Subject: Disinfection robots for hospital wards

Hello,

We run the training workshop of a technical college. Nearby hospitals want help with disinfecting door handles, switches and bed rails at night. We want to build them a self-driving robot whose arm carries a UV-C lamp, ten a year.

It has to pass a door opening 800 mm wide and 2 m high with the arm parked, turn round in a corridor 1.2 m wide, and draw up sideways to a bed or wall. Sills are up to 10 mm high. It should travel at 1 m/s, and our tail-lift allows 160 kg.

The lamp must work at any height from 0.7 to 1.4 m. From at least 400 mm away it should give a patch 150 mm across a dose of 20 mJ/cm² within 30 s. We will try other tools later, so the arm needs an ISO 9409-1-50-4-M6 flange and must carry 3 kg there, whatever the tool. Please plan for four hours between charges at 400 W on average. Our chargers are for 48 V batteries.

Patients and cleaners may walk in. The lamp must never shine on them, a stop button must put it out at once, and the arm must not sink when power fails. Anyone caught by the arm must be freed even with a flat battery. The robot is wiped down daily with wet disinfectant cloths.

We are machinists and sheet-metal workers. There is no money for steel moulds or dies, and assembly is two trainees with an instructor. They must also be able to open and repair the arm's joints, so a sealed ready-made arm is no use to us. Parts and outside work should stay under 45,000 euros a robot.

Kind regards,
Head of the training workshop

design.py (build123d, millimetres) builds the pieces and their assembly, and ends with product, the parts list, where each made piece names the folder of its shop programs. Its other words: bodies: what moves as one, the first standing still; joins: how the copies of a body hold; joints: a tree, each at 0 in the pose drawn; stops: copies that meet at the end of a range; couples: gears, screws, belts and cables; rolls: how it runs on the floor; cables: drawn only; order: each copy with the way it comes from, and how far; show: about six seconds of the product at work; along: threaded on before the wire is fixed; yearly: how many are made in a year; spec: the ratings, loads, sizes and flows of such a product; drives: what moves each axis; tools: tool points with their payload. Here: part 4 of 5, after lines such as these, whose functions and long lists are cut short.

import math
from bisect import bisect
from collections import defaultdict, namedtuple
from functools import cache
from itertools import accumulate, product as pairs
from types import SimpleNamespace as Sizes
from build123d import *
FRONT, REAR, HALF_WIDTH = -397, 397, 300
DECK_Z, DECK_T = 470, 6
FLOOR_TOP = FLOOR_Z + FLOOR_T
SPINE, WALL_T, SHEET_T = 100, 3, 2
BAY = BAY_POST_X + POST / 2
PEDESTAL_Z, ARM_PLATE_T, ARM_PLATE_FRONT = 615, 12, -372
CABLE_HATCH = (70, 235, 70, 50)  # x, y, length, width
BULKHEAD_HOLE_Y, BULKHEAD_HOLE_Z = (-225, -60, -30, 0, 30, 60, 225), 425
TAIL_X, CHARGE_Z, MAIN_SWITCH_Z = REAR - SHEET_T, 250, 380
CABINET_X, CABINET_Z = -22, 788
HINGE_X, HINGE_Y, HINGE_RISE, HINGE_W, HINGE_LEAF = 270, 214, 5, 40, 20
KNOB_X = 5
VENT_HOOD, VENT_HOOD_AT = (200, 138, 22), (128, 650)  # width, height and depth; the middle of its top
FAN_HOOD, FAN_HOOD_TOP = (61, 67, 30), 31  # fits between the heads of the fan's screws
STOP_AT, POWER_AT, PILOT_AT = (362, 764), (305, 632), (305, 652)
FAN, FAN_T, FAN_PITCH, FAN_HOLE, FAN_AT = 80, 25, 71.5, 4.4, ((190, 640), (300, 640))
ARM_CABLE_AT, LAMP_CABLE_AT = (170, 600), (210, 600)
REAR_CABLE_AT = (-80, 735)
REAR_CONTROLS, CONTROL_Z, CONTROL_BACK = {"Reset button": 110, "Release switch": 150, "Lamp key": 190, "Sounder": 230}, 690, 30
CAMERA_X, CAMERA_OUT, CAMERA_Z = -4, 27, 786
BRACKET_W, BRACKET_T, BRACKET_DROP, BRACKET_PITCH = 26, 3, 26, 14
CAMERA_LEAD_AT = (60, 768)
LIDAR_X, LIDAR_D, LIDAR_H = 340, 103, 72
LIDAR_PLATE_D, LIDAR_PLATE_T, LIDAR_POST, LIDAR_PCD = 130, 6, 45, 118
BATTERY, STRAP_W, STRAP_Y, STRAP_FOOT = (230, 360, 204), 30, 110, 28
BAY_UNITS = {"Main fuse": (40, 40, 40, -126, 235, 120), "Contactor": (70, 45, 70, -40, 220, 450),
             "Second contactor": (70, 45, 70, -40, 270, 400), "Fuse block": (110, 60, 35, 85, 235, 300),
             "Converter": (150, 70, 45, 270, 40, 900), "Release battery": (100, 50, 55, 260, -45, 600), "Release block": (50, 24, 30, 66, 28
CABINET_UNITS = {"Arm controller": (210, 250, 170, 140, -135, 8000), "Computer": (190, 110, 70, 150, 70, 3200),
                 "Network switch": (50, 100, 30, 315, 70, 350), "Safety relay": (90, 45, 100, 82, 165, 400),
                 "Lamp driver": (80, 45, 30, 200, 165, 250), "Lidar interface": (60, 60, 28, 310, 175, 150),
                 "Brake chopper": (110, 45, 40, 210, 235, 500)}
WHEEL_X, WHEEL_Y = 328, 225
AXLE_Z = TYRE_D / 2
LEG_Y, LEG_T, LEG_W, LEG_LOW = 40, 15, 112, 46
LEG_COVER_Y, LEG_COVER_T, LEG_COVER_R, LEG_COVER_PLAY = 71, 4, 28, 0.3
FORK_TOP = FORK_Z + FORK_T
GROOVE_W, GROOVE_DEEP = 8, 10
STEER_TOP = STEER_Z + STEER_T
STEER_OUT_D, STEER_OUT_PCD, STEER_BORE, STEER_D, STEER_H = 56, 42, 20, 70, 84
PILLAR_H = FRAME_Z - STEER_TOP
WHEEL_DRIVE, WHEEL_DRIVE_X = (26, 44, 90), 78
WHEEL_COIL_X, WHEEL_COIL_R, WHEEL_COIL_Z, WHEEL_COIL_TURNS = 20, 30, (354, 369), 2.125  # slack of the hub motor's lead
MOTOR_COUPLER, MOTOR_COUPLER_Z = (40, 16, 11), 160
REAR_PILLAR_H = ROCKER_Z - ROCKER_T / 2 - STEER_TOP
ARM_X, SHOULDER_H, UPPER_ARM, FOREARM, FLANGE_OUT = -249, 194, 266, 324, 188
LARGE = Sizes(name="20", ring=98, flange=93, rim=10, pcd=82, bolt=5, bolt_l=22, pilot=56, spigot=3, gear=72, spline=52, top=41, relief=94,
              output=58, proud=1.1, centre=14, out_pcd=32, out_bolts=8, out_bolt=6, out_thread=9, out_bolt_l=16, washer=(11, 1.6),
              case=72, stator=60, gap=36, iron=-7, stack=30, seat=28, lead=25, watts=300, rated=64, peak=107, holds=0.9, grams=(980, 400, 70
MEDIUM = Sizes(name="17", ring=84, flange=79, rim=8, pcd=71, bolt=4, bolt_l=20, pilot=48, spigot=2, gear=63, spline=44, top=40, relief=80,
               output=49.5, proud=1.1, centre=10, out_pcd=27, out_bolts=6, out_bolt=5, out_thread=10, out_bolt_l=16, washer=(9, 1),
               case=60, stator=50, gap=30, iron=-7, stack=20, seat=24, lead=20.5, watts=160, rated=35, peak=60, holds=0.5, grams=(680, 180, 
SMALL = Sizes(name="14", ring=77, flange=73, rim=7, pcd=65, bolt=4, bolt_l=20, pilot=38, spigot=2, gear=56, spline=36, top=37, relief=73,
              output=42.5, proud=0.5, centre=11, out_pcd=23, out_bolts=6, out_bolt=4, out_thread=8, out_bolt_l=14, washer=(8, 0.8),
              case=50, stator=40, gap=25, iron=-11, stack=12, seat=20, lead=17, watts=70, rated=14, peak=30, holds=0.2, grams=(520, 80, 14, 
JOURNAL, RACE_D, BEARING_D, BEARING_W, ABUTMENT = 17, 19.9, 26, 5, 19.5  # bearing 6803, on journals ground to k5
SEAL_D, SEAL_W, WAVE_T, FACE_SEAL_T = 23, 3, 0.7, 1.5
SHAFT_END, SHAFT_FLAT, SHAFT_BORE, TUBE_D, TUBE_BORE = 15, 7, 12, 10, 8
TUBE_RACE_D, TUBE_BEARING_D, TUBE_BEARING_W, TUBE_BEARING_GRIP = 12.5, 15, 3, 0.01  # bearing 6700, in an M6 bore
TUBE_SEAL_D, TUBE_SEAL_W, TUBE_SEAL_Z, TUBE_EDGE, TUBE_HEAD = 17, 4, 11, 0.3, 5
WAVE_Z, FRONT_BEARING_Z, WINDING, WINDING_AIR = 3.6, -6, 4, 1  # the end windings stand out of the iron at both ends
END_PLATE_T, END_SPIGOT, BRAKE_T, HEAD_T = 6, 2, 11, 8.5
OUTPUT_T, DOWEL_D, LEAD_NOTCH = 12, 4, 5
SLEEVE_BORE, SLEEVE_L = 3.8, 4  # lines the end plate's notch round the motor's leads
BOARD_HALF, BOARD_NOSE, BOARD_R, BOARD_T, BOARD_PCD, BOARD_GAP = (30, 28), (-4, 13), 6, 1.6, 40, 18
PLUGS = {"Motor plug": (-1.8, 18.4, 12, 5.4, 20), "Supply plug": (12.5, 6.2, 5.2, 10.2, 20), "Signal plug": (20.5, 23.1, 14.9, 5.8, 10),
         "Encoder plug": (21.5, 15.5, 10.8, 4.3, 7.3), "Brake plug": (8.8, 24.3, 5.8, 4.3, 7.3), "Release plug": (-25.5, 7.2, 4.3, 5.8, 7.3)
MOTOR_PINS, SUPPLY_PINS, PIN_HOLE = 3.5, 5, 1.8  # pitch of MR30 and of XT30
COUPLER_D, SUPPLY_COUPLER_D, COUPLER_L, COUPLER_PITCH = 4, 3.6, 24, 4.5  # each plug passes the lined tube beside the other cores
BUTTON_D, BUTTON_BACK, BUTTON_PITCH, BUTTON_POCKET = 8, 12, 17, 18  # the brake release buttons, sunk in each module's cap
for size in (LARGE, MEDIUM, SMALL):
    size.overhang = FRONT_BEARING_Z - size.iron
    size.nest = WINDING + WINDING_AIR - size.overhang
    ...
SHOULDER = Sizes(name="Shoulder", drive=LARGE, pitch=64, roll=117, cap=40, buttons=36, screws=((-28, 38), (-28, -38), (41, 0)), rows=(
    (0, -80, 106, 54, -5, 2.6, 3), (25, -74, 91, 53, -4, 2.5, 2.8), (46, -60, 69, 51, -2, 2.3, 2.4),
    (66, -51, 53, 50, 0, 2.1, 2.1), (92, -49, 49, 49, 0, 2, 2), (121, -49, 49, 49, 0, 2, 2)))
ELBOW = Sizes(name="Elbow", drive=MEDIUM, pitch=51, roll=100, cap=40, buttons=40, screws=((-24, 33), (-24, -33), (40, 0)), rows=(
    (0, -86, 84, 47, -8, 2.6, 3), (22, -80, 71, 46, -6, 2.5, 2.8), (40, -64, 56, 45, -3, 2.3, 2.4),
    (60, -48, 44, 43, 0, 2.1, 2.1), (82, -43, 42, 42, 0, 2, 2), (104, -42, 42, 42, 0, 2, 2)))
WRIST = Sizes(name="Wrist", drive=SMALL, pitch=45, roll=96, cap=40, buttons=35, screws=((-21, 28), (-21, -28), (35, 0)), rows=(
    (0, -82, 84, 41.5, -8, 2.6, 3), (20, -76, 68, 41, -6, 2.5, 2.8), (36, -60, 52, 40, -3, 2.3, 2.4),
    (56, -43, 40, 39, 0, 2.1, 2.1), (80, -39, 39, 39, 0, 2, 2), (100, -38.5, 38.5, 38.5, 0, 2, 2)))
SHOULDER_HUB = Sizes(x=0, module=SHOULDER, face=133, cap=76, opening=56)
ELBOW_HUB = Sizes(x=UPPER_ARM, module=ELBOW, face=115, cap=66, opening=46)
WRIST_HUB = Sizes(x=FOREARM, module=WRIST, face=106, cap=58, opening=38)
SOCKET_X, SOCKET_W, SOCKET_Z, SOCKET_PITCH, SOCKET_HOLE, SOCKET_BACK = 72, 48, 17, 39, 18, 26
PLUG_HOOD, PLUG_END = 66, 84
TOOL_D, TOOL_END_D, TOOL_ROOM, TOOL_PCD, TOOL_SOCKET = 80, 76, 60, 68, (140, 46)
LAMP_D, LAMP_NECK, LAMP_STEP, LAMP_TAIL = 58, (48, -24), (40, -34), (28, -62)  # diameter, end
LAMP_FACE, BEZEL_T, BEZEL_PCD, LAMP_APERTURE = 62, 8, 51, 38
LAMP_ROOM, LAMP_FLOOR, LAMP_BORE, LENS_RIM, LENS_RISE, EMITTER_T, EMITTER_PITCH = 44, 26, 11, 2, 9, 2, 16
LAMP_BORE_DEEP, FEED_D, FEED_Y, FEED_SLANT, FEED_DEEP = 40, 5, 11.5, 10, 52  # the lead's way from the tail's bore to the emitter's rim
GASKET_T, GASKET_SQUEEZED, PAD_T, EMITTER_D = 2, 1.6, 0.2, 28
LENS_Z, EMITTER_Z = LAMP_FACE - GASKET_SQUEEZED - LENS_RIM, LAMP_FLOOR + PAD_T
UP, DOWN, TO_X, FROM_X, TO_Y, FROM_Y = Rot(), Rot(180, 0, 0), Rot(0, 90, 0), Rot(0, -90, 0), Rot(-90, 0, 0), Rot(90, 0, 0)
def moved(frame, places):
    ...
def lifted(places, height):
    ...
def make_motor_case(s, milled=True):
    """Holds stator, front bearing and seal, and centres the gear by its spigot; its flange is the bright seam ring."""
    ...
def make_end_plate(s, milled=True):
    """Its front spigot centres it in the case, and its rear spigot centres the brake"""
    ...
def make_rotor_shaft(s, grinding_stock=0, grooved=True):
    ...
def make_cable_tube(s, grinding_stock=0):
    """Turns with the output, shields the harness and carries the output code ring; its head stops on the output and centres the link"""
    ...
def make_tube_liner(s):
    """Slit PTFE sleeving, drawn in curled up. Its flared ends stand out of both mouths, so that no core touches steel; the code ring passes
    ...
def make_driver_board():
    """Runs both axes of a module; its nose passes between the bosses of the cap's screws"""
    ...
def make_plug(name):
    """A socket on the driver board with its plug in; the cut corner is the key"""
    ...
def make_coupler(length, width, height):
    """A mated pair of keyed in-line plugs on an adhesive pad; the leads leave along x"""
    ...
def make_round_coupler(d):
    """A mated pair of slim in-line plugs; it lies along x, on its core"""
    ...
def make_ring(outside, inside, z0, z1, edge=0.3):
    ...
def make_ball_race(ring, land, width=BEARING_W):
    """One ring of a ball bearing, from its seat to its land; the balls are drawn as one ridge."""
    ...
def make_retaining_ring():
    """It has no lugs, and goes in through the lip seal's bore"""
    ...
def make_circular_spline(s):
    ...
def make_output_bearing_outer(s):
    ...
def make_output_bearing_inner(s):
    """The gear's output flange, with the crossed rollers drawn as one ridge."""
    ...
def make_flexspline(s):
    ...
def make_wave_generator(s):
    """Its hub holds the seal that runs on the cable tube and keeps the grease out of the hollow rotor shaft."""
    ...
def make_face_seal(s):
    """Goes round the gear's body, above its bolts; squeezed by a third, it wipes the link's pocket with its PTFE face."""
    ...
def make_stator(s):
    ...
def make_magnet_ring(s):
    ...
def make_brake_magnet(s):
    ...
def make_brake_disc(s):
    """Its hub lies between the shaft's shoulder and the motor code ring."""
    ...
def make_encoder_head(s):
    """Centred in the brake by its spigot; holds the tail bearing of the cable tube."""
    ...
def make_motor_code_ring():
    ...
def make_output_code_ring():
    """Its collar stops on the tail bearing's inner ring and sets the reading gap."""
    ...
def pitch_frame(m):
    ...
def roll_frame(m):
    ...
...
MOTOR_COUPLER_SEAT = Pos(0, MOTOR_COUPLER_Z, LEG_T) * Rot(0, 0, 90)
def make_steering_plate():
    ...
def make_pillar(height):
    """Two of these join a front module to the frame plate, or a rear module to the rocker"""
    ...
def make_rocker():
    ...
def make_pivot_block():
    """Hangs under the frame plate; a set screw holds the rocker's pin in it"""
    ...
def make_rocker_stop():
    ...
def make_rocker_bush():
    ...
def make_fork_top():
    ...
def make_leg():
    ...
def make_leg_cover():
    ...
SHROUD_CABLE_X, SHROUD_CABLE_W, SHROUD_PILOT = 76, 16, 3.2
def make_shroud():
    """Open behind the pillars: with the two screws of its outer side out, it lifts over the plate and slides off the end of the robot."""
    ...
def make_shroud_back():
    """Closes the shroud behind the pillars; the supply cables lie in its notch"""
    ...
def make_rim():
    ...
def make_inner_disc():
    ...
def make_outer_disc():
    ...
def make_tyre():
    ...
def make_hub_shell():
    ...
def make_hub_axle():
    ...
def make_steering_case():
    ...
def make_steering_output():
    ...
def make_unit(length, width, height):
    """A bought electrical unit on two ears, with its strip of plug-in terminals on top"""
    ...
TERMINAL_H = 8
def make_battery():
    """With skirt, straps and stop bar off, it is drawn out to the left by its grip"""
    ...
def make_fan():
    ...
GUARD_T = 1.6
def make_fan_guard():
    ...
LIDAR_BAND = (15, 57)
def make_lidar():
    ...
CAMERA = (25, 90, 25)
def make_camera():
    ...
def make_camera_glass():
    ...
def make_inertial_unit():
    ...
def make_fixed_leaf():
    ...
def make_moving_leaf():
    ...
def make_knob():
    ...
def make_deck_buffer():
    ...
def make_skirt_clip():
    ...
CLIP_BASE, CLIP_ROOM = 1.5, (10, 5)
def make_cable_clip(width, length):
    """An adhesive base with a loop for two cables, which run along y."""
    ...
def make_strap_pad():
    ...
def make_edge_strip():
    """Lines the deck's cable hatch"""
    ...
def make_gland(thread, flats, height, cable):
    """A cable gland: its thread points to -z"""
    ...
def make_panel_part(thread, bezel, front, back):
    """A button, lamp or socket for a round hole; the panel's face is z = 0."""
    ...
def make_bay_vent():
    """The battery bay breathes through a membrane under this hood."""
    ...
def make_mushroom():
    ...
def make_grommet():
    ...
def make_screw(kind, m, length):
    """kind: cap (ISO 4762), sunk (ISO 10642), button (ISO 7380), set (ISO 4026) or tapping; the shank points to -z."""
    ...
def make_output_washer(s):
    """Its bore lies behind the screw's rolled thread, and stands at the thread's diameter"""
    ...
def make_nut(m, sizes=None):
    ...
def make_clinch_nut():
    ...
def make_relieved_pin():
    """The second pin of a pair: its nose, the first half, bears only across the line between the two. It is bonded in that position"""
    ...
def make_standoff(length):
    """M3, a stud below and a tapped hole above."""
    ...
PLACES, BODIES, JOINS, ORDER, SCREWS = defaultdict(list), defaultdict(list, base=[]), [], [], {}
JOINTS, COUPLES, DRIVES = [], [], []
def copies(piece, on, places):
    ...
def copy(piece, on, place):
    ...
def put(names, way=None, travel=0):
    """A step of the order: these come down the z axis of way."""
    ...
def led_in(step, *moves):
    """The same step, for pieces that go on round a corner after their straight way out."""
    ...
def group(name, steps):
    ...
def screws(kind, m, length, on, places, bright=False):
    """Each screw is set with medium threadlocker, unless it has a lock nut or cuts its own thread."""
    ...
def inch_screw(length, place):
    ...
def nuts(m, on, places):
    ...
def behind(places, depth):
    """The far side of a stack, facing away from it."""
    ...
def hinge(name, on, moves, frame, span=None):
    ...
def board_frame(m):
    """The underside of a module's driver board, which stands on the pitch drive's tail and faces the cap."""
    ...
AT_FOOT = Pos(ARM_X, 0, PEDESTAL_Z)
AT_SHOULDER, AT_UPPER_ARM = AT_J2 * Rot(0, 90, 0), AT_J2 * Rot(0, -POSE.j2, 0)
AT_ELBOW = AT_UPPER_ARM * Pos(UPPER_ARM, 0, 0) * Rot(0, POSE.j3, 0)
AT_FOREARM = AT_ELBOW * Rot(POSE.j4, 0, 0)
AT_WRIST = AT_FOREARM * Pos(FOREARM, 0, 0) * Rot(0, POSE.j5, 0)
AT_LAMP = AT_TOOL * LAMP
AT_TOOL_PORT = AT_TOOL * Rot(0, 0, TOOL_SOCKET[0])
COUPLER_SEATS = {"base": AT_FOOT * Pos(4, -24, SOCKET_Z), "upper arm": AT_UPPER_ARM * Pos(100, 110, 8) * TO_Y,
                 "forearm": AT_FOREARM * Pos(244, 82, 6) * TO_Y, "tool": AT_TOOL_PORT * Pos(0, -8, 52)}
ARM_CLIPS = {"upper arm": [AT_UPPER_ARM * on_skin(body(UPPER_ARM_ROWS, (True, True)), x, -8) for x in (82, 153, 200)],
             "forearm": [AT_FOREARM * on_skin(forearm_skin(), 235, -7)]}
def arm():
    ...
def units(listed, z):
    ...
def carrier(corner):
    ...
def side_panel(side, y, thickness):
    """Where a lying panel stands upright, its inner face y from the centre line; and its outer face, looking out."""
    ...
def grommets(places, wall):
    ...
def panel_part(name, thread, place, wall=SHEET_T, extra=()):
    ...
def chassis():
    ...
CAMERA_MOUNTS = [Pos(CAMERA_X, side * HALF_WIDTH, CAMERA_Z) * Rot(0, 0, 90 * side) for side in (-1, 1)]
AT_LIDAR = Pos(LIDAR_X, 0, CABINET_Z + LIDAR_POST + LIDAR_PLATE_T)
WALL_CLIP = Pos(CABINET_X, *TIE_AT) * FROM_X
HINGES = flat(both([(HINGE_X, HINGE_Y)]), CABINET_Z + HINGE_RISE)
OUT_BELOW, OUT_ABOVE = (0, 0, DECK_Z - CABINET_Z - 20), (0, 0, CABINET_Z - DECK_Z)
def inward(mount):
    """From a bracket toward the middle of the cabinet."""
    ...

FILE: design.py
def cabinet():
    (left_place, left_face), (right_place, right_face) = (side_panel(side, HALF_WIDTH - SHEET_T, SHEET_T) for side in (-1, 1))
    vent_place, vent_face = side_panel(-1, HALF_WIDTH - 2 * SHEET_T, SHEET_T)
    front, rear = copy("Cabinet front", "base", UP), copy("Cabinet rear", "base", UP)
    left, right, vent = copy("Cabinet left", "base", left_place), copy("Cabinet right", "base", right_place), copy("Vent panel", "base", vent_place)
    JOINS.extend([[vent, left, "weld"], *([a, b, "weld"] for a, b in pairs((front, rear), (left, right)))])  # TIG stitch welds, from inside; sealant closes the seams
    intake = copy("Vent hood", "base", vent_face([VENT_HOOD_AT])[0])
    outlets = copies("Fan hood", "base", [p * Rot(0, 0, 180) for p in right_face([(x, z + FAN_HOOD_TOP) for x, z in FAN_AT])])
    # The fan hoods' side welds end 5 above the lower edge, clear of the heads of the fan's screws
    JOINS.extend([[intake, vent, "weld"], *([hood, right, "weld"] for hood in outlets)])  # without a break along top and sides
    clinch = copies("Clinch nut", "base", behind(flat(hinge_screws(1), CABINET_Z), SHEET_T))
    tie = copy("Wall clip", "base", WALL_CLIP)
    JOINS.extend([[tie, front, "glue"], *([nut, rear, "press"] for nut in clinch)])
    steps = [put(rear), put(clinch, DOWN, 10), put(left, FROM_Y, 10), put(vent, TO_Y, 10), put(intake, FROM_Y, 25),
             put(front, FROM_X, 10), put(right, TO_Y, 10), put(outlets, TO_Y, 10),
             put(tie, FROM_X, 10),
             *panel_part("Stop button", 22, left_face([STOP_AT])[0], extra=["Stop mushroom"]),
             *panel_part("Power button", 16, vent_face([POWER_AT])[0]),
             *panel_part("Pilot lamp", 8, vent_face([PILOT_AT])[0]),
             *(step for name, place in CONTROLS.items() for step in panel_part(name, 22, place)),
             put(copies("Fan", "base", behind(right_face(FAN_AT), SHEET_T)), FROM_Y, 10), screws("button", 4, 35, "base", right_face(FAN_SCREWS)),
             put(copies("Fan guard", "base", behind(right_face(FAN_AT), SHEET_T + FAN_T)), FROM_Y, 10),
             put(copies("Lock nut M4", "base", behind(right_face(FAN_SCREWS), SHEET_T + FAN_T + GUARD_T)), FROM_Y, 12),
             put(copies("Cable gland", "base", FRONT_GLANDS), FROM_X, 15),
             led_in(put(copies("Gland nut", "base", behind(FRONT_GLANDS, SHEET_T)), TO_X, 60), OUT_BELOW),
             grommets([REAR_GROMMET], rear), grommets(left_face([CAMERA_LEAD_AT]), left), grommets(right_face([CAMERA_LEAD_AT]), right)]
    for mount, sensor in zip([*CAMERA_MOUNTS, REAR_BRACKET], (["Camera", "Camera glass"], ["Camera", "Camera glass"], ["Inertial unit"])):
        holes, seat = moved(mount, BRACKET_HOLES), mount * Pos(CAMERA_OUT, 0, 0)
        steps += [put(copy("Camera bracket", "base", mount), mount * TO_X, 10), screws("button", 3, 8, "base", holes),
                  led_in(nuts(3, "base", behind(holes, BRACKET_T + SHEET_T)), inward(mount), OUT_BELOW),
                  put([copy(n, "base", seat) for n in sensor], UP, 10), inch_screw(9.5, behind([seat], BRACKET_T)[0])]
    posts, plate = moved(Pos(LIDAR_X, 0, CABINET_Z), LIDAR_POSTS), AT_LIDAR * Pos(0, 0, -LIDAR_PLATE_T)
    pins = copies("Dowel 4x10", "base", moved(plate, lifted(LIDAR_PINS, 0.5)))
    JOINS.extend([pin, "Lidar plate-1", "press"] for pin in pins)
    lidar = group("lidar", [put(copy("Lidar plate", "base", plate)), put(pins, UP, 10),
                            put([copy(n, "base", AT_LIDAR) for n in ("Lidar", "Lidar window")], UP, 10), inch_screw(12.7, plate * DOWN)])
    steps += [put(copies("Lidar post", "base", posts), UP, 10), led_in(nuts(3, "base", behind(posts, SHEET_T)), (-100, 0, 0), OUT_BELOW),
              put(lidar, UP, 15), screws("sunk", 3, 12, "base", moved(AT_LIDAR, LIDAR_POSTS), bright=True)]
    knob, rise = Pos(KNOB_X, 0, CABINET_Z), CABINET_Z + HINGE_RISE
    lid = group("lid", [put(copy("Lid", "lid", Pos(0, 0, CABINET_Z - SHEET_T))), put(copy("Knob", "lid", knob), UP, 10),
                        screws("button", 4, 8, "lid", behind([knob], SHEET_T)),
                        *(put([copy("Fixed leaf", "base", at), copy("Moving leaf", "lid", at)], UP, 10) for at in HINGES),
                        screws("sunk", 4, 12, "lid", flat(hinge_screws(-1), rise)),
                        nuts(4, "lid", behind(flat(hinge_screws(-1), CABINET_Z), SHEET_T))])
    closing = [put(lid, UP, 30), screws("sunk", 4, 12, "base", flat(hinge_screws(1), rise))]
    hinge("lid", "base", "lid", Pos(HINGE_X, 0, rise) * TO_Y, (0, 90))
    JOINTS[-1]["holds_by"] = ["Fixed leaf-1", "Moving leaf-1"]
    return [put(group("cabinet", steps), UP, 200), led_in(screws("button", 5, 8, "base", flat(CABINET_SCREWS, DECK_Z + SHEET_T)), OUT_ABOVE),
            screws("button", 5, 12, "base", CABINET_REAR_SCREWS), *closing]


def skirt(side):
    place, face = side_panel(side, HALF_WIDTH, WALL_T)
    clips = [Plane(p.position, (-side, 0, 0), (0, side, 0)).location for p in face(SKIRT_CLIPS)]
    return [put(copy("Skirt", "base", place), clips[0], 15), screws("cap", 4, 10, "base", face(SKIRT_SCREWS), bright=True),
            put(copies("Skirt clip", "base", clips), clips[0], 10), screws("button", 4, 16, "base", lifted(clips, 4))]


STEPS = [put(chassis()), *units(CABINET_UNITS, DECK_Z), *cabinet(), *arm(), *skirt(-1), *skirt(1)]
ORDER += STEPS


# ---------------------------------------------------------------- cables
# Rails
#   48 V, 60 A: battery (42 Ah, own protection board) - main fuse - main switch - two contactors in series - fuse block, and back by its minus bus.
#   Fused ways of the block: four wheel drives and the arm controller (15 A each), which feeds brake chopper and lamp driver; ahead of the contactors,
#   the converter (10 A). The charging socket goes to the battery's charge input (16 A); the charger stays outside, so the robot carries no mains.
#   24 V, 10 A: converter - safety relay, release battery and computer; computer - network switch, pilot lamp and fans.
#   The latching power button switches the converter: off, every low rail is dead, the contactors are open and the brakes closed.
#   12 V, 2 A: converter - lidar interface - lidar.   5 V, 3 A: the computer's USB ports - cameras and inertial unit.
#   Safe 24 V, 5 A: two delayed contacts of the safety relay, in series - all ten brakes, the wheel drives' torque-off inputs, the arm's gate drivers.
#   Release 24 V, 3 A: release battery - release switch - either the release block and a pair to each wheel drive's release input, or the arm's
#   release core, which passes the arm controller on a plain terminal. It meets the safe 24 V only behind diodes, at the brakes; minus is common.
#   Arm harness: arm controller - arm plug - the driver board of each module in turn, with couplers in foot, links and tool cylinder. 48 V on two
#   cores of 1.5 mm2, which the controller holds to 12 A; safe 24 V (fused at 3 A), minus and release on three of 0.34 mm2; a twisted pair for CAN.
#   48 V does not go on to the tool socket.
#   CAN is ended in the arm controller and by the switch on the wrist's board.
# Loads
#   Each arm motor (three cores of 0.75 mm2; 7 A rated and 12 A peak at most), brake (24 V) and encoder head (3.3 V) is plugged to its module's board,
#   and so is the release button of each axis.
#   Each wheel drive runs its steering actuator and, through the steering shaft and the leg, its hub motor with brake and encoder; CAN goes with the supply.
#   The lamp driver runs only while safety relay, lamp key and arm controller all enable it; the controller does so while the computer keeps reporting
#   that nobody is near. The sounder warns whenever the key enables the lamp.
# Stop
#   The stop button's two contacts feed the safety relay. At once it cuts the lamp and signals arm controller, wheel drives and computer, which brake
#   with the motors; 1 s later it cuts the safe 24 V and both contactors, so that no generating motor keeps a brake open or a bridge running.
#   It comes back only by the reset button, which is in series with the mirror contacts of both contactors.
# Release
#   The release switch stays where it is turned, and off its middle it opens the stop loop. At "wheels" it lifts the four wheel brakes and nothing else.
#   At "arm" it lifts no brake: it only makes the six buttons in the modules' caps live. Whoever holds the link (70 N at the stretched wrist) presses
#   the button of one axis, and that brake alone is open while it is pressed. Neither controller nor the boards' logic has a part in it.
# Each lead is finished and tested first; its slim outer plugs then go through the tube one by one. It is tied only at its board,
# so that 550 or more of it share a joint's twist; behind a roll output, a coil of about two turns takes up most of the joint's one turn each way.
CABLES = []


def on(body, frame, *points):
    return [(body, (frame * Pos(*p)).position) for p in points]


def entry(body, at, way):
    return [body, [round(v, 2) for v in at], [round(v, 4) for v in way.normalized()]]


def laid(d, corners, finish="black rubber"):
    """A cable laid in straight runs, with a bend of three diameters and a half at each corner; two bends share a short run."""
    runs = [b[1] - a[1] for a, b in zip(corners, corners[1:])]
    wanted = [0, *(3.5 * d * math.tan(math.radians(a.get_angle(b)) / 2) for a, b in zip(runs, runs[1:])), 0]
    room = [run.length / max(run.length, 1.03 * (a + b)) for run, a, b in zip(runs, wanted, wanted[1:])]
    through = [entry(*corners[0], runs[0])]
    for k, ((body, at), before, after) in enumerate(zip(corners[1:], runs, runs[1:])):
        reach = wanted[k + 1] * min(room[k:k + 2])
        through += [entry(body, at + way.normalized() * side * reach, way)
                    for side, way in ((-1, before), (1, after))] if reach > 0.1 else [entry(body, at, after)]
    CABLES.append({"d": d, "finish": finish, "through": through + [entry(*corners[-1], runs[-1])]})


def beside(corners, frame, angle, radius):
    """The way of one core of a bundle, which sets out along the frame's z axis."""
    ways, core = [(b[1] - a[1]).normalized() for a, b in zip(corners, corners[1:])], []
    shift = (frame * Rot(0, 0, angle)).x_axis.direction * radius
    for (body, at), before, after in zip(corners, ways[:1] + ways, ways + ways[-1:]):
        shift -= before * (shift.dot(before + after) / before.dot(before + after))
        core.append((body, at + shift))
    return core


def hung(d, points, finish="black rubber"):
    """A cable that hangs in free loops through its points."""
    ways = [(b[1] - a[1]).normalized() for a, b in zip(points, points[1:])]
    CABLES.append({"d": d, "finish": finish, "through": [entry(*p, a + b) for p, a, b in zip(points, ways[:1] + ways, ways + ways[-1:])]})


def fixed(*points):
    return on("base", UP, *points)


SUPPLY_CORE_D, SIGNAL_D, CAN_D, PHASE_D, BRAKE_LEAD_D, ENCODER_LEAD_D, BUTTON_LEAD_D = 2, 2.2, 1.6, 1.7, 1.8, 2.2, 1.4
# The leads rise past the board's edge at x = AISLE, each at its own y: those of the pitch motor and the roll tube at +y, the others at -y.
AISLE, HARNESS_LANE, ENCODER_LANE, MOTOR_LANE, TURNING_ROOM = 36, 7.5, 14.5, 19, 6.5
RED, BLUE, YELLOW = "red rubber", "blue rubber", "yellow rubber"


def plugged(name, side, room, shift=0):
    """From above a plug of the driver board, with room for the lead's bend, down into it."""
    x, y, _, _, height = PLUGS[name]
    return [(x, side * y + shift, BOARD_T + height + rise) for rise in (room, 0)]


def module_leads(m, frame):
    s, faces = m.drive, (pitch_frame(m), roll_frame(m), board_frame(m))
    pitch, roll, board = (lambda *points, face=face: on(m.name.lower(), frame * face, *points) for face in faces)
    winding, turn = s.iron - s.stack - WINDING, s.tail - TURNING_ROOM
    for side, drive_end, face, low in ((1, pitch, faces[0], TURNING_ROOM - BOARD_GAP), (-1, roll, faces[1], -3)):
        motor, brake = plugged("Motor plug", side, 15), plugged("Brake plug", side, 16)
        way = drive_end((s.lead, 0, turn)) + board((AISLE - 1, side * MOTOR_LANE, low), (AISLE - 2, side * MOTOR_LANE, 5), *motor)
        for angle in (60, 180, 300):
            laid(PHASE_D, beside(drive_end((s.lead, 0, winding)) + way, frame * face, angle, 1), "orange rubber")
        lead = beside(drive_end((s.lead, 0, s.brake - BRAKE_T / 2)) + way, frame * face, 0, 2.1)
        laid(BRAKE_LEAD_D, lead[:-3] + board((AISLE - 1, side * (MOTOR_LANE + 1), 8), (21, side * (MOTOR_LANE - 0.3), 19.8), *brake), RED)
    for side, start in ((1, board((16, 12, -BOARD_GAP), (16, 12, -5), (AISLE, ENCODER_LANE, -5))),
                        (-1, roll((13, -9, s.tail), (13, -9, turn - 2)) + board((AISLE, -ENCODER_LANE, 6)))):
        encoder = plugged("Encoder plug", side, 4 * ENCODER_LEAD_D)
        laid(ENCODER_LEAD_D, start + board((AISLE, side * ENCODER_LANE, encoder[0][2]), *encoder), BLUE)
    for side, button in zip((1, -1), release_buttons(m)):
        laid(BUTTON_LEAD_D, on(m.name.lower(), frame * button, (0, 0, -BUTTON_BACK), (0, 0, -BUTTON_BACK - 12))
             + board((0, side * 6, 8), (-14, side * 6, 8), (-14, side * 7, 20), *plugged("Release plug", side, 13)), YELLOW)


# The harness's strands: diameter, plug and pin on the board, angle in the bundle, lane at the couplers, colour
STRANDS = [(SIGNAL_D, "Signal plug", 1, 45, 0.2, "grey rubber"), (CAN_D, "Signal plug", -1, 135, -0.25, "green rubber"),
           (SUPPLY_CORE_D, "Supply plug", SUPPLY_PINS / 2, 225, 1, RED), (SUPPLY_CORE_D, "Supply plug", -SUPPLY_PINS / 2, 315, -1, "black rubber")]
BUNDLE_R, FAN_OUT = 1.5, 9


def strands(link):
    return STRANDS[:2] if link == "tool" else STRANDS


def into_coupler(link, end, lane):
    return on(link, COUPLER_SEATS[link], *((end * (COUPLER_L / 2 + x), lane * COUPLER_PITCH, 0) for x in (FAN_OUT, 0)))


def coil(start, end, turns, angle=0):
    """Corners of a loose coil about z, from one (radius, z) to another."""
    count = round(8 * turns)
    spread = ([a + (b - a) * k / count for a, b in zip(start, end)] for k in range(count + 1))
    return [tuple((Rot(0, 0, angle + 45 * k) * Pos(r, 0, z)).position) for k, (r, z) in enumerate(spread)]


def harness(m, frame, tube, onward, end):
    """A module's lead from its board out through its pitch or roll tube, and onward to that end of the link's couplers."""
    name, seat, side, link = m.name.lower(), frame * board_frame(m), 1 if tube == "roll" else -1, onward[0][0]
    aisle, low = (AISLE, side * HARNESS_LANE), m.drive.tail - m.drive.tube_end + TURNING_ROOM + 1 - BOARD_GAP
    inside = (on(name, seat, (*aisle, 4)) + on(name, frame * roll_frame(m), (0, 0, m.drive.tube_end - TURNING_ROOM - 1)) if tube == "roll" else
              on(name, seat, (*aisle, low), (0, 0, low)))
    for d, plug, pin, angle, lane, finish in strands(link):
        above, socket = plugged(plug, side, 10, side * pin)
        top = aisle if plug == "Signal plug" else (AISLE - 6.5, side * (HARNESS_LANE + 3))
        laid(d, on(name, seat, socket, above) + beside(on(name, seat, (*top, above[2])) + inside + onward, seat, side * angle, BUNDLE_R)
             + into_coupler(link, end, lane), finish)


def arm_cables():
    """Each roll lead has a coil behind its output, and each pitch lead a long loop in its link."""
    for m, frame in ((SHOULDER, AT_SHOULDER), (ELBOW, AT_ELBOW), (WRIST, AT_WRIST)):
        module_leads(m, frame)
    harness(SHOULDER, AT_SHOULDER, "roll", on("base", AT_FOOT, (0, 0, 8), *coil((22, 5), (42, 5), 2, 180), (-34, -24, 14)), -1)
    harness(SHOULDER, AT_SHOULDER, "pitch",
            on("upper arm", AT_UPPER_ARM, (0, 127, 0), (26, 120.5, 0), (52, 118.5, -4), (90, 110, -18), (180, 100, -18), (180, 100, 8), (145, 108, 8)), 1)
    harness(ELBOW, AT_ELBOW, "pitch",
            on("upper arm", AT_UPPER_ARM, (UPPER_ARM, 112.5, 0), (243, 103.3, 0), (219, 103.3, 0), (196, 86, 8), (172, 84, 20), (145, 87, -20),
               (118, 91, 20), (92, 94, -22), (62, 100, -16), (62, 108, 8)), -1)
    harness(ELBOW, AT_ELBOW, "roll",
            on("forearm", AT_FOREARM, (165, 0, 0), (166, 20, -26), (160, 50, -18), (158, 50, 16), (160, 24, 32), (174, 12, 14), (184, 28, -16),
               (194, 46, -6), (206, 48, 14), (240, 62, 0), (277, 72, -14), (277, 80, 6)), 1)
    harness(WRIST, AT_WRIST, "pitch",
            on("forearm", AT_FOREARM, (FOREARM, 103, 0), (304, 94.3, 0), (281, 94.3, 0), (250, 84, -12), (186, 66, -20), (186, 66, 8), (208, 76, 6)), -1)
    harness(WRIST, AT_WRIST, "roll", on("tool", AT_TOOL_PORT, (0, 0, 78), *coil((22, 77), (22, 60), 2.25, 45), (-26, 2, 55)), -1)
    for link, frame, back in (("base", AT_FOOT, (SOCKET_X - SOCKET_BACK, 0, SOCKET_Z)), ("tool", AT_TOOL_PORT, (TOOL_D / 2 - 9, 0, TOOL_SOCKET[1] + 2))):
        for d, *_, lane, finish in strands(link):
            laid(d, on(link, frame * Pos(*back), (0, lane * COUPLER_PITCH, 0)) + into_coupler(link, 1, lane), finish)


def terminal(name, along=0):
    if name == "Battery":
        return along, BATTERY[1] / 2 - 25, FLOOR_TOP + BATTERY[2] + TERMINAL_H
    _, _, height, x, y, _ = {**BAY_UNITS, **CABINET_UNITS}[name]
    return x + along, y, (FLOOR_TOP if name in BAY_UNITS else DECK_Z) + height + TERMINAL_H


def up_from(name, along, height):
    x, y, z = terminal(name, along)
    return [(x, y, z), (x, y, height)]


def down_to(name, along, height):
    return up_from(name, along, height)[::-1]


def wired(d, start, end, height, finish="black rubber"):
    """From one terminal straight up, across at that height, and down to another."""
    laid(d, fixed(*up_from(*start, height), *down_to(*end, height)), finish)


def up_hatch(place, row, low, high):
    """From the bay to the cabinet: the cables stand in two rows in the deck's hatch."""
    return [(CABLE_HATCH[0] + 9 * place, CABLE_HATCH[1] + 9 * row, z) for z in (low, high)]


def from_tail(hole, y=0, z=0):
    """Forward through a grommet of the rear bulkhead, at a shift from its middle."""
    return [(BAY + x, BULKHEAD_HOLE_Y[hole] + y, BULKHEAD_HOLE_Z + z) for x in (35, -30)]


def at_control(name, shift=0, rise=0):
    """Into the back of a control on the cabinet's rear wall."""
    return [(REAR - CONTROL_BACK - x, REAR_CONTROLS[name] + shift, CONTROL_Z + rise) for x in (20, 0)]


def supply_cables():
    wired(8, ("Battery", -20), ("Main fuse", 10), 340, RED)
    for hole, shift, end in ((1, -5, down_to("Main fuse", -10, 335)), (2, 5, down_to("Contactor", -26, 335))):
        laid(8, fixed((REAR - CONTROL_BACK, shift, MAIN_SWITCH_Z), (320, shift, MAIN_SWITCH_Z), *from_tail(hole), *end), RED)
    wired(8, ("Contactor", 26), ("Second contactor", -26), 200, RED)
    wired(8, ("Second contactor", 26), ("Fuse block", -46), 200, RED)
    wired(4, ("Contactor", -14), ("Fuse block", -38), 240, RED)
    wired(8, ("Battery", 0), ("Fuse block", -30), 334)
    laid(6, fixed((REAR - 26, 0, CHARGE_Z), (300, 0, CHARGE_Z), *from_tail(3, 0, 2), *down_to("Battery", 20, 354)))
    laid(8, fixed(*up_from("Fuse block", -21, 340), *up_hatch(-2.5, 1, 420, 700), *down_to("Arm controller", -80, 700)))
    laid(4, fixed(*up_from("Fuse block", -13, 340), *up_hatch(-1, 1, 420, 640), *down_to("Computer", -85, 640)), BLUE)
    laid(6, fixed(*up_from("Converter", -45, 370), *from_tail(4, 0, -2), *down_to("Fuse block", -5, 264)))
    laid(4, fixed(*up_from("Converter", -20, 385), *from_tail(5, -2.2, -1.3), *up_hatch(0, 1, 400, 630), *down_to("Computer", -75, 630)))
    laid(4, fixed(*up_from("Converter", -10, 390), *from_tail(5, 2.2, -1.3), *up_hatch(3, 1, 370, 590), *down_to("Lidar interface", -20, 590)))
    wired(4, ("Converter", 40), ("Release battery", 30), 180)
    wired(5, ("Arm controller", 60), ("Brake chopper", 40), 720)
    wired(4, ("Arm controller", 30), ("Lamp driver", -25), 670)
    (x, z), back = POWER_AT, HALF_WIDTH - SHEET_T - 26
    laid(2.5, fixed(*up_from("Converter", 0, 395), *from_tail(5, 0, 2.6), *up_hatch(1, 1, 385, 775), (x, 12 - back, 775), (x, 12 - back, z), (x, -back, z)))


def stop_cables():
    laid(4, fixed(*up_from("Second contactor", 0, 430), *up_hatch(-3, -1, 430, 600), *down_to("Safety relay", -36, 600)), YELLOW)
    laid(4, fixed(*up_from("Contactor", 6, 365), *up_hatch(-2, -1, 365, 600), *down_to("Safety relay", -30, 600)), YELLOW)
    laid(4, fixed(*up_from("Converter", -35, 400), *from_tail(4, 0, 3.2), *up_hatch(-1, -1, 390, 600), *down_to("Safety relay", -24, 600)))
    wired(4, ("Safety relay", 6), ("Arm controller", -50), 680, YELLOW)
    wired(4, ("Safety relay", 12), ("Computer", -52), 600, YELLOW)
    laid(4, fixed(*up_from("Safety relay", 18, 725), (STOP_AT[0], -200, STOP_AT[1]), (STOP_AT[0], 36 - HALF_WIDTH, STOP_AT[1])), YELLOW)
    for along, control, high in ((24, "Reset button", 655), (30, "Release switch", 645), (36, "Lamp key", 635)):
        laid(4, fixed(*up_from("Safety relay", along, high), *at_control(control, -5)), YELLOW)
    laid(4, fixed(*up_from("Release battery", -30, 300), *from_tail(3, 0, -3.2), (110, 30, 350),
                  *up_hatch(2, 1, 340, 705), *at_control("Release switch", 5)))
    laid(2.5, fixed(*up_from("Release block", 16, 330), *up_hatch(2, 1.7, 420, 680), *at_control("Release switch", 0, -6)), "orange rubber")
    laid(2.5, fixed(*up_from("Arm controller", -88, 745), (200, 150, 745), *at_control("Release switch", 0, 6)), "orange rubber")
    laid(4, fixed(*up_from("Lamp driver", 0, 610), *at_control("Lamp key")), YELLOW)
    laid(4, fixed(*at_control("Lamp key", 5)[::-1], *at_control("Sounder")), YELLOW)


def computer_cables():
    wired(4, ("Computer", 80), ("Network switch", -15), 585, BLUE)
    wired(4, ("Network switch", 0), ("Arm controller", 90), 680, BLUE)
    wired(4, ("Network switch", 15), ("Lidar interface", 0), 550, BLUE)
    (x, z), back = PILOT_AT, HALF_WIDTH - SHEET_T - 16
    laid(2.5, fixed((x, -back, z), (x, 8 - back, z), (x - 30, 40 - back, z), *down_to("Computer", 65, z + 10)))
    for k, (x, z) in enumerate(FAN_AT):
        for shift, finish in ((0, RED), (2, "black rubber")):
            corner = (x + 20 + shift, HALF_WIDTH - SHEET_T - FAN_T / 2)
            laid(1.4, fixed((*corner, z + FAN / 2), (*corner, z + FAN + 10), *down_to("Computer", 10 * k + shift, z + FAN + 10)), finish)
    for k, side in enumerate((1, -1)):
        (x, z), y = CAMERA_LEAD_AT, side * (HALF_WIDTH + CAMERA_OUT)
        laid(3, fixed((CAMERA_X + CAMERA[1] / 2, y, CAMERA_Z + CAMERA[2] / 2), (x, y, CAMERA_Z + CAMERA[2] / 2), (x, y, z), (x, side * 200, z),
                      *down_to("Computer", -40 + 12 * k, z - 20)))
    y, z = REAR_CABLE_AT
    sensor = REAR_BRACKET * Pos(CAMERA_OUT, -60, 11)
    laid(4, on("base", sensor, (0, 0, 0), (0, y + 58, 0))
         + fixed((REAR + CAMERA_OUT, y - 2.6, z), (300, y - 2.6, z), *down_to("Computer", 45, z - 35)))
    end = down_to("Lidar interface", 20, z - 80)
    laid(4, on("base", AT_LIDAR, (0, LIDAR_D / 2 + 16, LIDAR_BAND[0] / 2), (0, LIDAR_D / 2 + 34, LIDAR_BAND[0] / 2))
         + fixed((REAR + 25, 80, CABINET_Z + 30), (REAR + 25, 70, 760), (REAR + 25, y + 2.6, z), (end[0][0], y + 2.6, z), *end))
    y, z = ARM_CABLE_AT
    plug_z = PEDESTAL_Z + SOCKET_Z
    laid(9, fixed((ARM_X + SOCKET_X + PLUG_END, 0, plug_z), (-52, 0, plug_z), (-52, 62, plug_z + 16), (-100, 118, plug_z - 6), (-90, y, z), (20, y, z),
                  (20, 60, 730), *down_to("Arm controller", -95, 730)), "grey rubber")

def wheel_cables():
    """A hub motor's lead is torsion cable, tied only at its drive and in the fork; a loose coil over the actuator takes up the steering."""
    top, drive_top = STEER_TOP + STEER_H, STEER_TOP + WHEEL_DRIVE[2] + TERMINAL_H
    groove, inside = FORK_TOP - GROOVE_DEEP + 4.5, 5.2 - LEG_COVER_Y
    low, high = WHEEL_COIL_Z
    slack = coil((WHEEL_COIL_R, high), (WHEEL_COIL_R, low), WHEEL_COIL_TURNS, 270)[::-1]
    for k, (corner, at) in enumerate(MODULES.items()):
        upper, lower = (on(corner + " fork", at * LEG * MOTOR_COUPLER_SEAT, (end * MOTOR_COUPLER[0] / 2, 0, MOTOR_COUPLER[2] / 2)) for end in (1, -1))
        body = carrier(corner)
        laid(5, on(body, at, (WHEEL_DRIVE_X, -12, drive_top), (WHEEL_DRIVE_X, -12, low)) + on(body, at * Pos(WHEEL_COIL_X, 0), *slack)
             + on(body, at, (0, 0, high), (0, 0, top))
             + on(corner + " fork", at, (0, 4, groove), (0, inside, groove), (0, inside, groove - 22)) + upper)
        laid(5, lower + on(corner + " fork", at, (0, inside, AXLE_Z), (0, -LEG_Y - 6, AXLE_Z)))
        laid(4, on(body, at, (WHEEL_DRIVE_X, 12, drive_top), (WHEEL_DRIVE_X, 12, drive_top + 20), (22, 12, drive_top + 20), (22, 12, top)))
        supply, stop, release = (on(body, at, (SHROUD_CABLE_X + x, y, drive_top), (SHROUD_CABLE_X + x, y, BULKHEAD_HOLE_Z - x))
                                 + on("base", at, (WHEEL_X - BAY + 28 - x, y, BULKHEAD_HOLE_Z - x)) for x, y in ((0, -2), (0, 3.6), (4, 2)))
        round_hatch = [(CABLE_HATCH[0], CABLE_HATCH[1] - 45)] * (corner == "front right")
        laid(7, supply + fixed(*((*p, 345) for p in round_hatch), *down_to("Fuse block", 12 + 10 * k, 290 + 10 * k)))
        laid(4, stop + fixed(*((*p, 440) for p in round_hatch), *up_hatch(k, -1, 432 - 6 * k, 600), *down_to("Safety relay", -18 + 6 * k, 600)), YELLOW)
        laid(2.5, release + fixed(*down_to("Release block", -16 + 8 * k, 290 + 6 * k + 34 * ("front" in corner))), "orange rubber")


def clipped(body, clips, shift, way=1):
    """Through the loop of each clip."""
    return [point for clip in clips for point in on(body, clip,
                                                    *((shift, way * y, CLIP_BASE + CLIP_ROOM[1] / 2 + abs(y) / 10) for y in (-12, 0, 12)))]


LAMP_CABLE_TIES = (19, 23, 37, 40, 51)  # counted along the points of the cables


def lamp_cables():
    """The lamp's supply and a spare lead, clipped together along the outside of the arm; the spare ends in a free plug."""
    y, z = LAMP_CABLE_AT
    start, plug = terminal("Lamp driver", 20), on("forearm", AT_FOREARM, (193, -2, -135), (206, 2, -167))
    laid(8, plug, "#1c3c80 plastic")  # the plug dangles with its cable
    for shift in (-2.4, 2.4):
        points = (fixed((start[0] + 3 * shift, *start[1:]), (start[0] + 3 * shift, start[1] - 4, 530), (170, 196 + shift, 540), (100, y + shift, 565),
                        (20, y + shift, z), (-10, y + shift, z), (-45, y + shift, z), (-65, y + shift, z), (-150, 190 + shift, 565),
                        (-222, 150 + shift, 590), (-230, 128 + shift, 650), (-135, 60 + shift, 722), (-70, 36 + shift, 748))
                  + clipped("base", [WALL_CLIP], shift, -1) + fixed((-45 + shift, -65, 686),
                        (-68 + shift, -116, 611), (-82 + shift, -122, 520), (-135, -130 + shift, 484), (-205, -135 + shift, 482),
                            (-274, -135 + shift, 535), (-312 + shift, -128, 635),
                        (-321 + shift, -114, 722))
                  + on("upper arm", AT_UPPER_ARM, *((x, v, w + shift) for x, v, w in ((-54, 135, 20), (-5, 145, 4), (42, 142, -4))))
                  + clipped("upper arm", ARM_CLIPS["upper arm"], shift) + on("upper arm", AT_UPPER_ARM, (254, 126, shift - 8), (291, 126, shift + 10))
                  + on("elbow", AT_ELBOW, *((x, v, w + shift) for x, v, w in ((22, 80, 52), (-14, 42, 55), (-20, 16, 67), (11, 10, 81))))
                  + on("forearm", AT_FOREARM, *((x, v, w + shift) for x, v, w in ((78, 20, 99), (137, 40, 109), (166, 70, 83), (187, 94, 30))))
                  + clipped("forearm", ARM_CLIPS["forearm"], shift)
                  + on("forearm", AT_FOREARM, *((x, v, w + shift)
                                                for x, v, w in ((283, 116, -16), (327, 124, -46), (318, 85, -82), (272, 32, -66), (219, -10, -56),
                                                    (186, -20, -82)))))
        lead = AT_LAMP * LAMP_LEAD
        hung(4.5, points + (plug[:1] if shift > 0 else on("forearm", AT_FOREARM, (192, -12, -124), (211, -8, -172))
                            + on("tool", lead, (12, 14, 48), (0, 0, 24), (0, 0, 12), (0, 0, -8))))
    abreast = list(zip(*(cable["through"] for cable in CABLES[-2:])))
    for (link, first, way), (_, second, _) in (abreast[k] for k in LAMP_CABLE_TIES):  # a tie is a band round both cables
        laid(10, [(link, (Vector(first) + Vector(second)) / 2 + Vector(way) * end) for end in (-1.5, 1.5)], "black plastic")
    for (x, y), finish in zip(EMITTER_PADS, (RED, "black rubber")):  # PTFE-insulated
        core, front = math.copysign(0.55, x), EMITTER_Z + EMITTER_T
        laid(1, on("tool", AT_LAMP * LAMP_LEAD, (core, 0, -8), (core, 0, -LAMP_TAIL[0] / 2))
             + on("tool", AT_LAMP * LAMP_FEED, (core, 0, -FEED_DEEP), (core, 0, 3.8)) + on("tool", AT_LAMP, (x, y, front + 0.8)), finish)


arm_cables()
supply_cables()
stop_cables()
computer_cables()
wheel_cables()
lamp_cables()


def placed(name, piece):
    return [place * piece for place in PLACES[name]]


if __name__ == "__main__":
    assembly = Compound(children=[
        *placed("Floor plate", make_floor_plate()),  # Floor plate
        *placed("Frame post", make_frame_post()),  # Frame post
        *placed("Stop bar", make_stop_bar()),  # Stop bar
        *placed("Battery", make_battery()),  # Battery
        *placed("Battery strap", make_battery_strap()),  # Battery strap
        *placed("Strap pad", make_strap_pad()),  # Strap pad
        *placed("Main fuse", make_unit(*BAY_UNITS["Main fuse"][:3])),  # Main fuse
        *placed("Contactor", make_unit(*BAY_UNITS["Contactor"][:3])),  # Contactor
        *placed("Second contactor", make_unit(*BAY_UNITS["Second contactor"][:3])),  # Second contactor
        *placed("Fuse block", make_unit(*BAY_UNITS["Fuse block"][:3])),  # Fuse block
        *placed("Converter", make_unit(*BAY_UNITS["Converter"][:3])),  # Converter
        *placed("Release battery", make_unit(*BAY_UNITS["Release battery"][:3])),  # Release battery
        *placed("Release block", make_unit(*BAY_UNITS["Release block"][:3])),  # Release block
        *placed("Bulkhead", make_bulkhead()),  # Bulkhead
        *placed("Grommet", make_grommet()),  # Grommet
        *placed("Main switch", make_panel_part(22, 29, 24, CONTROL_BACK)),  # Main switch
        *placed("Bay vent", make_bay_vent()),  # Bay vent
        *placed("Frame plate", make_frame_plate()),  # Frame plate
        *placed("Pedestal post", make_pedestal_post()),  # Pedestal post
        *placed("Arm plate", make_arm_plate()),  # Arm plate
        *placed("Front cover", make_front_cover()),  # Front cover
        *placed("Tail panel", make_tail_panel()),  # Tail panel
        *placed("Charging socket", make_panel_part(22, 29, 4, 26)),  # Charging socket
        *placed("Pedestal wall", make_pedestal_wall()),  # Pedestal wall
        *placed("Tail wall", make_tail_wall()),  # Tail wall
        *placed("Hub motor shell", make_hub_shell()),  # Hub motor shell
        *placed("Hub motor axle", make_hub_axle()),  # Hub motor axle
        *placed("Steering actuator", make_steering_case()),  # Steering actuator
        *placed("Steering output", make_steering_output()),  # Steering output
        *placed("Rim", make_rim()),  # Rim
        *placed("Front tyre", make_tyre()),  # Front tyre
        *placed("Outer disc", make_outer_disc()),  # Outer disc
        *placed("Inner disc", make_inner_disc()),  # Inner disc
        *placed("Leg", make_leg()),  # Leg
        *placed("Fork top", make_fork_top()),  # Fork top
        *placed("Steering plate", make_steering_plate()),  # Steering plate
        *placed("Wheel drive", make_unit(WHEEL_DRIVE[1], WHEEL_DRIVE[0], WHEEL_DRIVE[2])),  # Wheel drive
        *placed("Pillar", make_pillar(PILLAR_H)),  # Pillar
        *placed("Rear pillar", make_pillar(REAR_PILLAR_H)),  # Rear pillar
        *placed("Rocker", make_rocker()),  # Rocker
        *placed("Rocker bush", make_rocker_bush()),  # Rocker bush
        *placed("Rocker stop", make_rocker_stop()),  # Rocker stop
        *placed("Pivot block", make_pivot_block()),  # Pivot block
        *placed("Shroud", make_shroud()),  # Shroud
        *placed("Shroud back", make_shroud_back()),  # Shroud back
        *placed("Motor coupler", make_coupler(*MOTOR_COUPLER)),  # Motor coupler
        *placed("Leg cover", make_leg_cover()),  # Leg cover
        *placed("Rear tyre", make_tyre()),  # Rear tyre
        *placed("Edge strip", make_edge_strip()),  # Edge strip
        *placed("Deck", make_deck()),  # Deck
        *placed("Deck buffer", make_deck_buffer()),  # Deck buffer
        *placed("Arm controller", make_unit(*CABINET_UNITS["Arm controller"][:3])),  # Arm controller
        *placed("Computer", make_unit(*CABINET_UNITS["Computer"][:3])),  # Computer
        *placed("Network switch", make_unit(*CABINET_UNITS["Network switch"][:3])),  # Network switch
        *placed("Safety relay", make_unit(*CABINET_UNITS["Safety relay"][:3])),  # Safety relay
        *placed("Lamp driver", make_unit(*CABINET_UNITS["Lamp driver"][:3])),  # Lamp driver
        *placed("Lidar interface", make_unit(*CABINET_UNITS["Lidar interface"][:3])),  # Lidar interface
        *placed("Brake chopper", make_unit(*CABINET_UNITS["Brake chopper"][:3])),  # Brake chopper
        *placed("Cabinet front", make_cabinet_front()),  # Cabinet front
        *placed("Cabinet rear", make_cabinet_rear()),  # Cabinet rear
        *placed("Cabinet left", make_cabinet_left()),  # Cabinet left
        *placed("Cabinet right", make_cabinet_right()),  # Cabinet right
        *placed("Vent panel", make_vent_panel()),  # Vent panel
        *placed("Vent hood", make_hood(*VENT_HOOD)),  # Vent hood
        *placed("Fan hood", make_hood(*FAN_HOOD)),  # Fan hood
        *placed("Wall clip", make_cable_clip(28, 28)),  # Wall clip
        *placed("Stop button", make_panel_part(22, 29, 20, 36)),  # Stop button
        *placed("Stop mushroom", make_mushroom()),  # Stop mushroom
        *placed("Power button", make_panel_part(16, 19, 2, 26)),  # Power button
        *placed("Pilot lamp", make_panel_part(8, 11, 2, 16)),  # Pilot lamp
        *placed("Reset button", make_panel_part(22, 29, 9, CONTROL_BACK)),  # Reset button
        *placed("Release switch", make_panel_part(22, 29, 20, CONTROL_BACK)),  # Release switch
        *placed("Lamp key", make_panel_part(22, 29, 14, CONTROL_BACK)),  # Lamp key
        *placed("Sounder", make_panel_part(22, 29, 6, CONTROL_BACK)),  # Sounder
        *placed("Fan", make_fan()),  # Fan
        *placed("Fan guard", make_fan_guard()),  # Fan guard
        *placed("Cable gland", make_gland(16, 19, 25, 10)),  # Cable gland
        *placed("Camera bracket", make_camera_bracket()),  # Camera bracket
        *placed("Camera", make_camera()),  # Camera
        *placed("Camera glass", make_camera_glass()),  # Camera glass
        *placed("Inertial unit", make_inertial_unit()),  # Inertial unit
        *placed("Lidar plate", make_lidar_plate()),  # Lidar plate
        *placed("Lidar", make_lidar()),  # Lidar
        *placed("Lidar window", make_ring(LIDAR_D - 2, LIDAR_D - 8, *LIDAR_BAND, 0)),  # Lidar window
        *placed("Lidar post", make_standoff(LIDAR_POST)),  # Lidar post
        *placed("Lid", make_lid()),  # Lid
        *placed("Knob", make_knob()),  # Knob
        *placed("Fixed leaf", make_fixed_leaf()),  # Fixed leaf
        *placed("Moving leaf", make_moving_leaf()),  # Moving leaf
        *placed("Shoulder housing", make_housing(SHOULDER)),  # Shoulder housing
        *placed("Motor case 20", make_motor_case(LARGE)),  # Motor case 20
        *placed("End plate 20", make_end_plate(LARGE)),  # End plate 20
        *placed("Stator 20", make_stator(LARGE)),  # Stator 20
        *placed("Circular spline 20", make_circular_spline(LARGE)),  # Circular spline 20
        *placed("Output bearing outer 20", make_output_bearing_outer(LARGE)),  # Output bearing outer 20
        *placed("Brake magnet 20", make_brake_magnet(LARGE)),  # Brake magnet 20
        *placed("Encoder head 20", make_encoder_head(LARGE)),  # Encoder head 20
        *placed("Rotor shaft 20", make_rotor_shaft(LARGE)),  # Rotor shaft 20
        *placed("Magnet ring 20", make_magnet_ring(LARGE)),  # Magnet ring 20
        *placed("Wave generator 20", make_wave_generator(LARGE)),  # Wave generator 20
        *placed("Brake disc 20", make_brake_disc(LARGE)),  # Brake disc 20
        *placed("Flexspline 20", make_flexspline(LARGE)),  # Flexspline 20
        *placed("Output bearing inner 20", make_output_bearing_inner(LARGE)),  # Output bearing inner 20
        *placed("Cable tube 20", make_cable_tube(LARGE)),  # Cable tube 20
        *placed("Tube liner 20", make_tube_liner(LARGE)),  # Tube liner 20
        *placed("Rotor bearing outer", make_ball_race(BEARING_D, RACE_D + 0.06)),  # Rotor bearing outer
        *placed("Rotor bearing inner", make_ball_race(JOURNAL, RACE_D)),  # Rotor bearing inner
        *placed("Retaining ring", make_retaining_ring()),  # Retaining ring
        *placed("Lip seal", make_ring(SEAL_D + 0.2, JOURNAL - 0.4, 0, SEAL_W)),  # Lip seal
        *placed("Wave washer", make_ring(BEARING_D - 0.2, 22, 0, WAVE_T, 0)),  # Wave washer
        *placed("Lead sleeve", make_ring(LEAD_NOTCH + 0.2, SLEEVE_BORE, 0, SLEEVE_L, 0)),  # Lead sleeve
        *placed("Tube bearing outer", make_ball_race(TUBE_BEARING_D, TUBE_RACE_D + 0.06, TUBE_BEARING_W)),  # Tube bearing outer
        *placed("Tube bearing inner", make_ball_race(TUBE_D, TUBE_RACE_D, TUBE_BEARING_W)),  # Tube bearing inner
        *placed("Tube seal", make_ring(TUBE_SEAL_D + 0.2, TUBE_D - 0.4, 0, TUBE_SEAL_W)),  # Tube seal
        *placed("Motor code ring", make_motor_code_ring()),  # Motor code ring
        *placed("Output code ring", make_output_code_ring()),  # Output code ring
        *placed("Face seal 20", make_face_seal(LARGE)),  # Face seal 20
        *placed("Output washer 20", make_output_washer(LARGE)),  # Output washer 20
        *placed("Board standoff", make_standoff(BOARD_GAP)),  # Board standoff
        *placed("Driver board", make_driver_board()),  # Driver board
        *placed("Motor plug", make_plug("Motor plug")),  # Motor plug
        *placed("Supply plug", make_plug("Supply plug")),  # Supply plug
        *placed("Signal plug", make_plug("Signal plug")),  # Signal plug
        *placed("Encoder plug", make_plug("Encoder plug")),  # Encoder plug
        *placed("Brake plug", make_plug("Brake plug")),  # Brake plug
        *placed("Release plug", make_plug("Release plug")),  # Release plug
        *placed("Release button", make_panel_part(BUTTON_D, 11, 3, BUTTON_BACK)),  # Release button
        *placed("Shoulder gasket", make_cap_gasket(SHOULDER)),  # Shoulder gasket
        *placed("Shoulder cap", make_module_cap(SHOULDER)),  # Shoulder cap
        *placed("Arm foot", make_foot()),  # Arm foot
        *placed("Harness coupler", make_round_coupler(COUPLER_D)),  # Harness coupler
        *placed("Supply coupler", make_round_coupler(SUPPLY_COUPLER_D)),  # Supply coupler
        *placed("Arm socket", make_arm_socket()),  # Arm socket
        *placed("Elbow housing", make_housing(ELBOW)),  # Elbow housing
        *placed("Motor case 17", make_motor_case(MEDIUM)),  # Motor case 17
        *placed("End plate 17", make_end_plate(MEDIUM)),  # End plate 17
        *placed("Stator 17", make_stator(MEDIUM)),  # Stator 17
        *placed("Circular spline 17", make_circular_spline(MEDIUM)),  # Circular spline 17
        *placed("Output bearing outer 17", make_output_bearing_outer(MEDIUM)),  # Output bearing outer 17
        *placed("Brake magnet 17", make_brake_magnet(MEDIUM)),  # Brake magnet 17
        *placed("Encoder head 17", make_encoder_head(MEDIUM)),  # Encoder head 17
        *placed("Rotor shaft 17", make_rotor_shaft(MEDIUM)),  # Rotor shaft 17
        *placed("Magnet ring 17", make_magnet_ring(MEDIUM)),  # Magnet ring 17
        *placed("Wave generator 17", make_wave_generator(MEDIUM)),  # Wave generator 17
        *placed("Brake disc 17", make_brake_disc(MEDIUM)),  # Brake disc 17
        *placed("Flexspline 17", make_flexspline(MEDIUM)),  # Flexspline 17
        *placed("Output bearing inner 17", make_output_bearing_inner(MEDIUM)),  # Output bearing inner 17
        *placed("Cable tube 17", make_cable_tube(MEDIUM)),  # Cable tube 17
        *placed("Tube liner 17", make_tube_liner(MEDIUM)),  # Tube liner 17
        *placed("Face seal 17", make_face_seal(MEDIUM)),  # Face seal 17
        *placed("Output washer 17", make_output_washer(MEDIUM)),  # Output washer 17
        *placed("Elbow gasket", make_cap_gasket(ELBOW)),  # Elbow gasket
        *placed("Elbow cap", make_module_cap(ELBOW)),  # Elbow cap
        *placed("Wrist housing", make_housing(WRIST)),  # Wrist housing
        *placed("Motor case 14", make_motor_case(SMALL)),  # Motor case 14
        *placed("End plate 14", make_end_plate(SMALL)),  # End plate 14
        *placed("Stator 14", make_stator(SMALL)),  # Stator 14
        *placed("Circular spline 14", make_circular_spline(SMALL)),  # Circular spline 14
        *placed("Output bearing outer 14", make_output_bearing_outer(SMALL)),  # Output bearing outer 14
        *placed("Brake magnet 14", make_brake_magnet(SMALL)),  # Brake magnet 14
        *placed("Encoder head 14", make_encoder_head(SMALL)),  # Encoder head 14
        *placed("Rotor shaft 14", make_rotor_shaft(SMALL)),  # Rotor shaft 14
        *placed("Magnet ring 14", make_magnet_ring(SMALL)),  # Magnet ring 14
        *placed("Wave generator 14", make_wave_generator(SMALL)),  # Wave generator 14
        *placed("Brake disc 14", make_brake_disc(SMALL)),  # Brake disc 14
        *placed("Flexspline 14", make_flexspline(SMALL)),  # Flexspline 14
        *placed("Output bearing inner 14", make_output_bearing_inner(SMALL)),  # Output bearing inner 14
        *placed("Cable tube 14", make_cable_tube(SMALL)),  # Cable tube 14
        *placed("Tube liner 14", make_tube_liner(SMALL)),  # Tube liner 14
        *placed("Face seal 14", make_face_seal(SMALL)),  # Face seal 14
        *placed("Output washer 14", make_output_washer(SMALL)),  # Output washer 14
        *placed("Wrist gasket", make_cap_gasket(WRIST)),  # Wrist gasket
        *placed("Wrist cap", make_module_cap(WRIST)),  # Wrist cap
        *placed("Relieved pin", make_relieved_pin()),  # Relieved pin
        *placed("Arm plug", make_arm_plug()),  # Arm plug
        *placed("Forearm hatch", make_forearm_hatch()),  # Forearm hatch
        *placed("Hatch seal", make_hatch_seal()),  # Hatch seal
        *placed("Lamp clamp", make_lamp_clamp()),  # Lamp clamp
        *placed("Clamp cap", make_clamp_cap()),  # Clamp cap
        *placed("Lamp plate", make_lamp_plate()),  # Lamp plate
        *placed("Cable clip", make_cable_clip(12, 12)),  # Cable clip
        *placed("Upper arm", make_upper_arm()),  # Upper arm
        *placed("Shoulder hub gasket", make_hub_gasket(SHOULDER_HUB)),  # Shoulder hub gasket
        *placed("Shoulder hub cap", make_hub_cap(SHOULDER_HUB)),  # Shoulder hub cap
        *placed("Elbow hub gasket", make_hub_gasket(ELBOW_HUB)),  # Elbow hub gasket
        *placed("Elbow hub cap", make_hub_cap(ELBOW_HUB)),  # Elbow hub cap
        *placed("Forearm", make_forearm()),  # Forearm
        *placed("Wrist hub gasket", make_hub_gasket(WRIST_HUB)),  # Wrist hub gasket
        *placed("Wrist hub cap", make_hub_cap(WRIST_HUB)),  # Wrist hub cap
        *placed("Tool cylinder", make_tool_cylinder()),  # Tool cylinder
        *placed("Round socket", make_round_socket()),  # Round socket
        *placed("Tool flange", make_tool_flange()),  # Tool flange
        *placed("Lamp body", make_lamp_body()),  # Lamp body
        *placed("Thermal pad", make_thermal_pad()),  # Thermal pad
        *placed("Emitter", make_emitter()),  # Emitter
        *placed("Reflector", make_reflector()),  # Reflector
        *placed("Lens gasket", make_ring(LAMP_ROOM - 0.2, LAMP_APERTURE, LAMP_FACE - GASKET_T, LAMP_FACE, 0)),  # Lens gasket
        *placed("Bezel", make_bezel()),  # Bezel
        *placed("Lens", make_lens()),  # Lens
        *placed("Vent plug", make_vent_plug()),  # Vent plug
        *placed("Lamp gland", make_gland(8, 11, 14, 5)),  # Lamp gland
        *placed("Skirt", make_skirt()),  # Skirt
        *placed("Skirt clip", make_skirt_clip()),  # Skirt clip
        *placed("Sunk screw M8x25", make_screw("sunk", 8, 25)),  # Sunk screw M8x25
        *placed("Cap screw M5x20", make_screw("cap", 5, 20)),  # Cap screw M5x20
        *placed("Button screw M5x10", make_screw("button", 5, 10)),  # Button screw M5x10
        *placed("Cap screw M4x8", make_screw("cap", 4, 8)),  # Cap screw M4x8
        *placed("Button screw M4x10", make_screw("button", 4, 10)),  # Button screw M4x10
        *placed("Panel nut M22", make_nut(22)),  # Panel nut M22
        *placed("Sunk screw M6x25", make_screw("sunk", 6, 25)),  # Sunk screw M6x25
        *placed("Clinch nut", make_clinch_nut()),  # Clinch nut
        *placed("Sunk screw M4x16", make_screw("sunk", 4, 16)),  # Sunk screw M4x16
        *placed("Button screw M3x8", make_screw("button", 3, 8)),  # Button screw M3x8
        *placed("Sunk screw M3x8 bright", make_screw("sunk", 3, 8)),  # Sunk screw M3x8 bright
        *placed("Sunk screw M5x25", make_screw("sunk", 5, 25)),  # Sunk screw M5x25
        *placed("Cap screw M5x16", make_screw("cap", 5, 16)),  # Cap screw M5x16
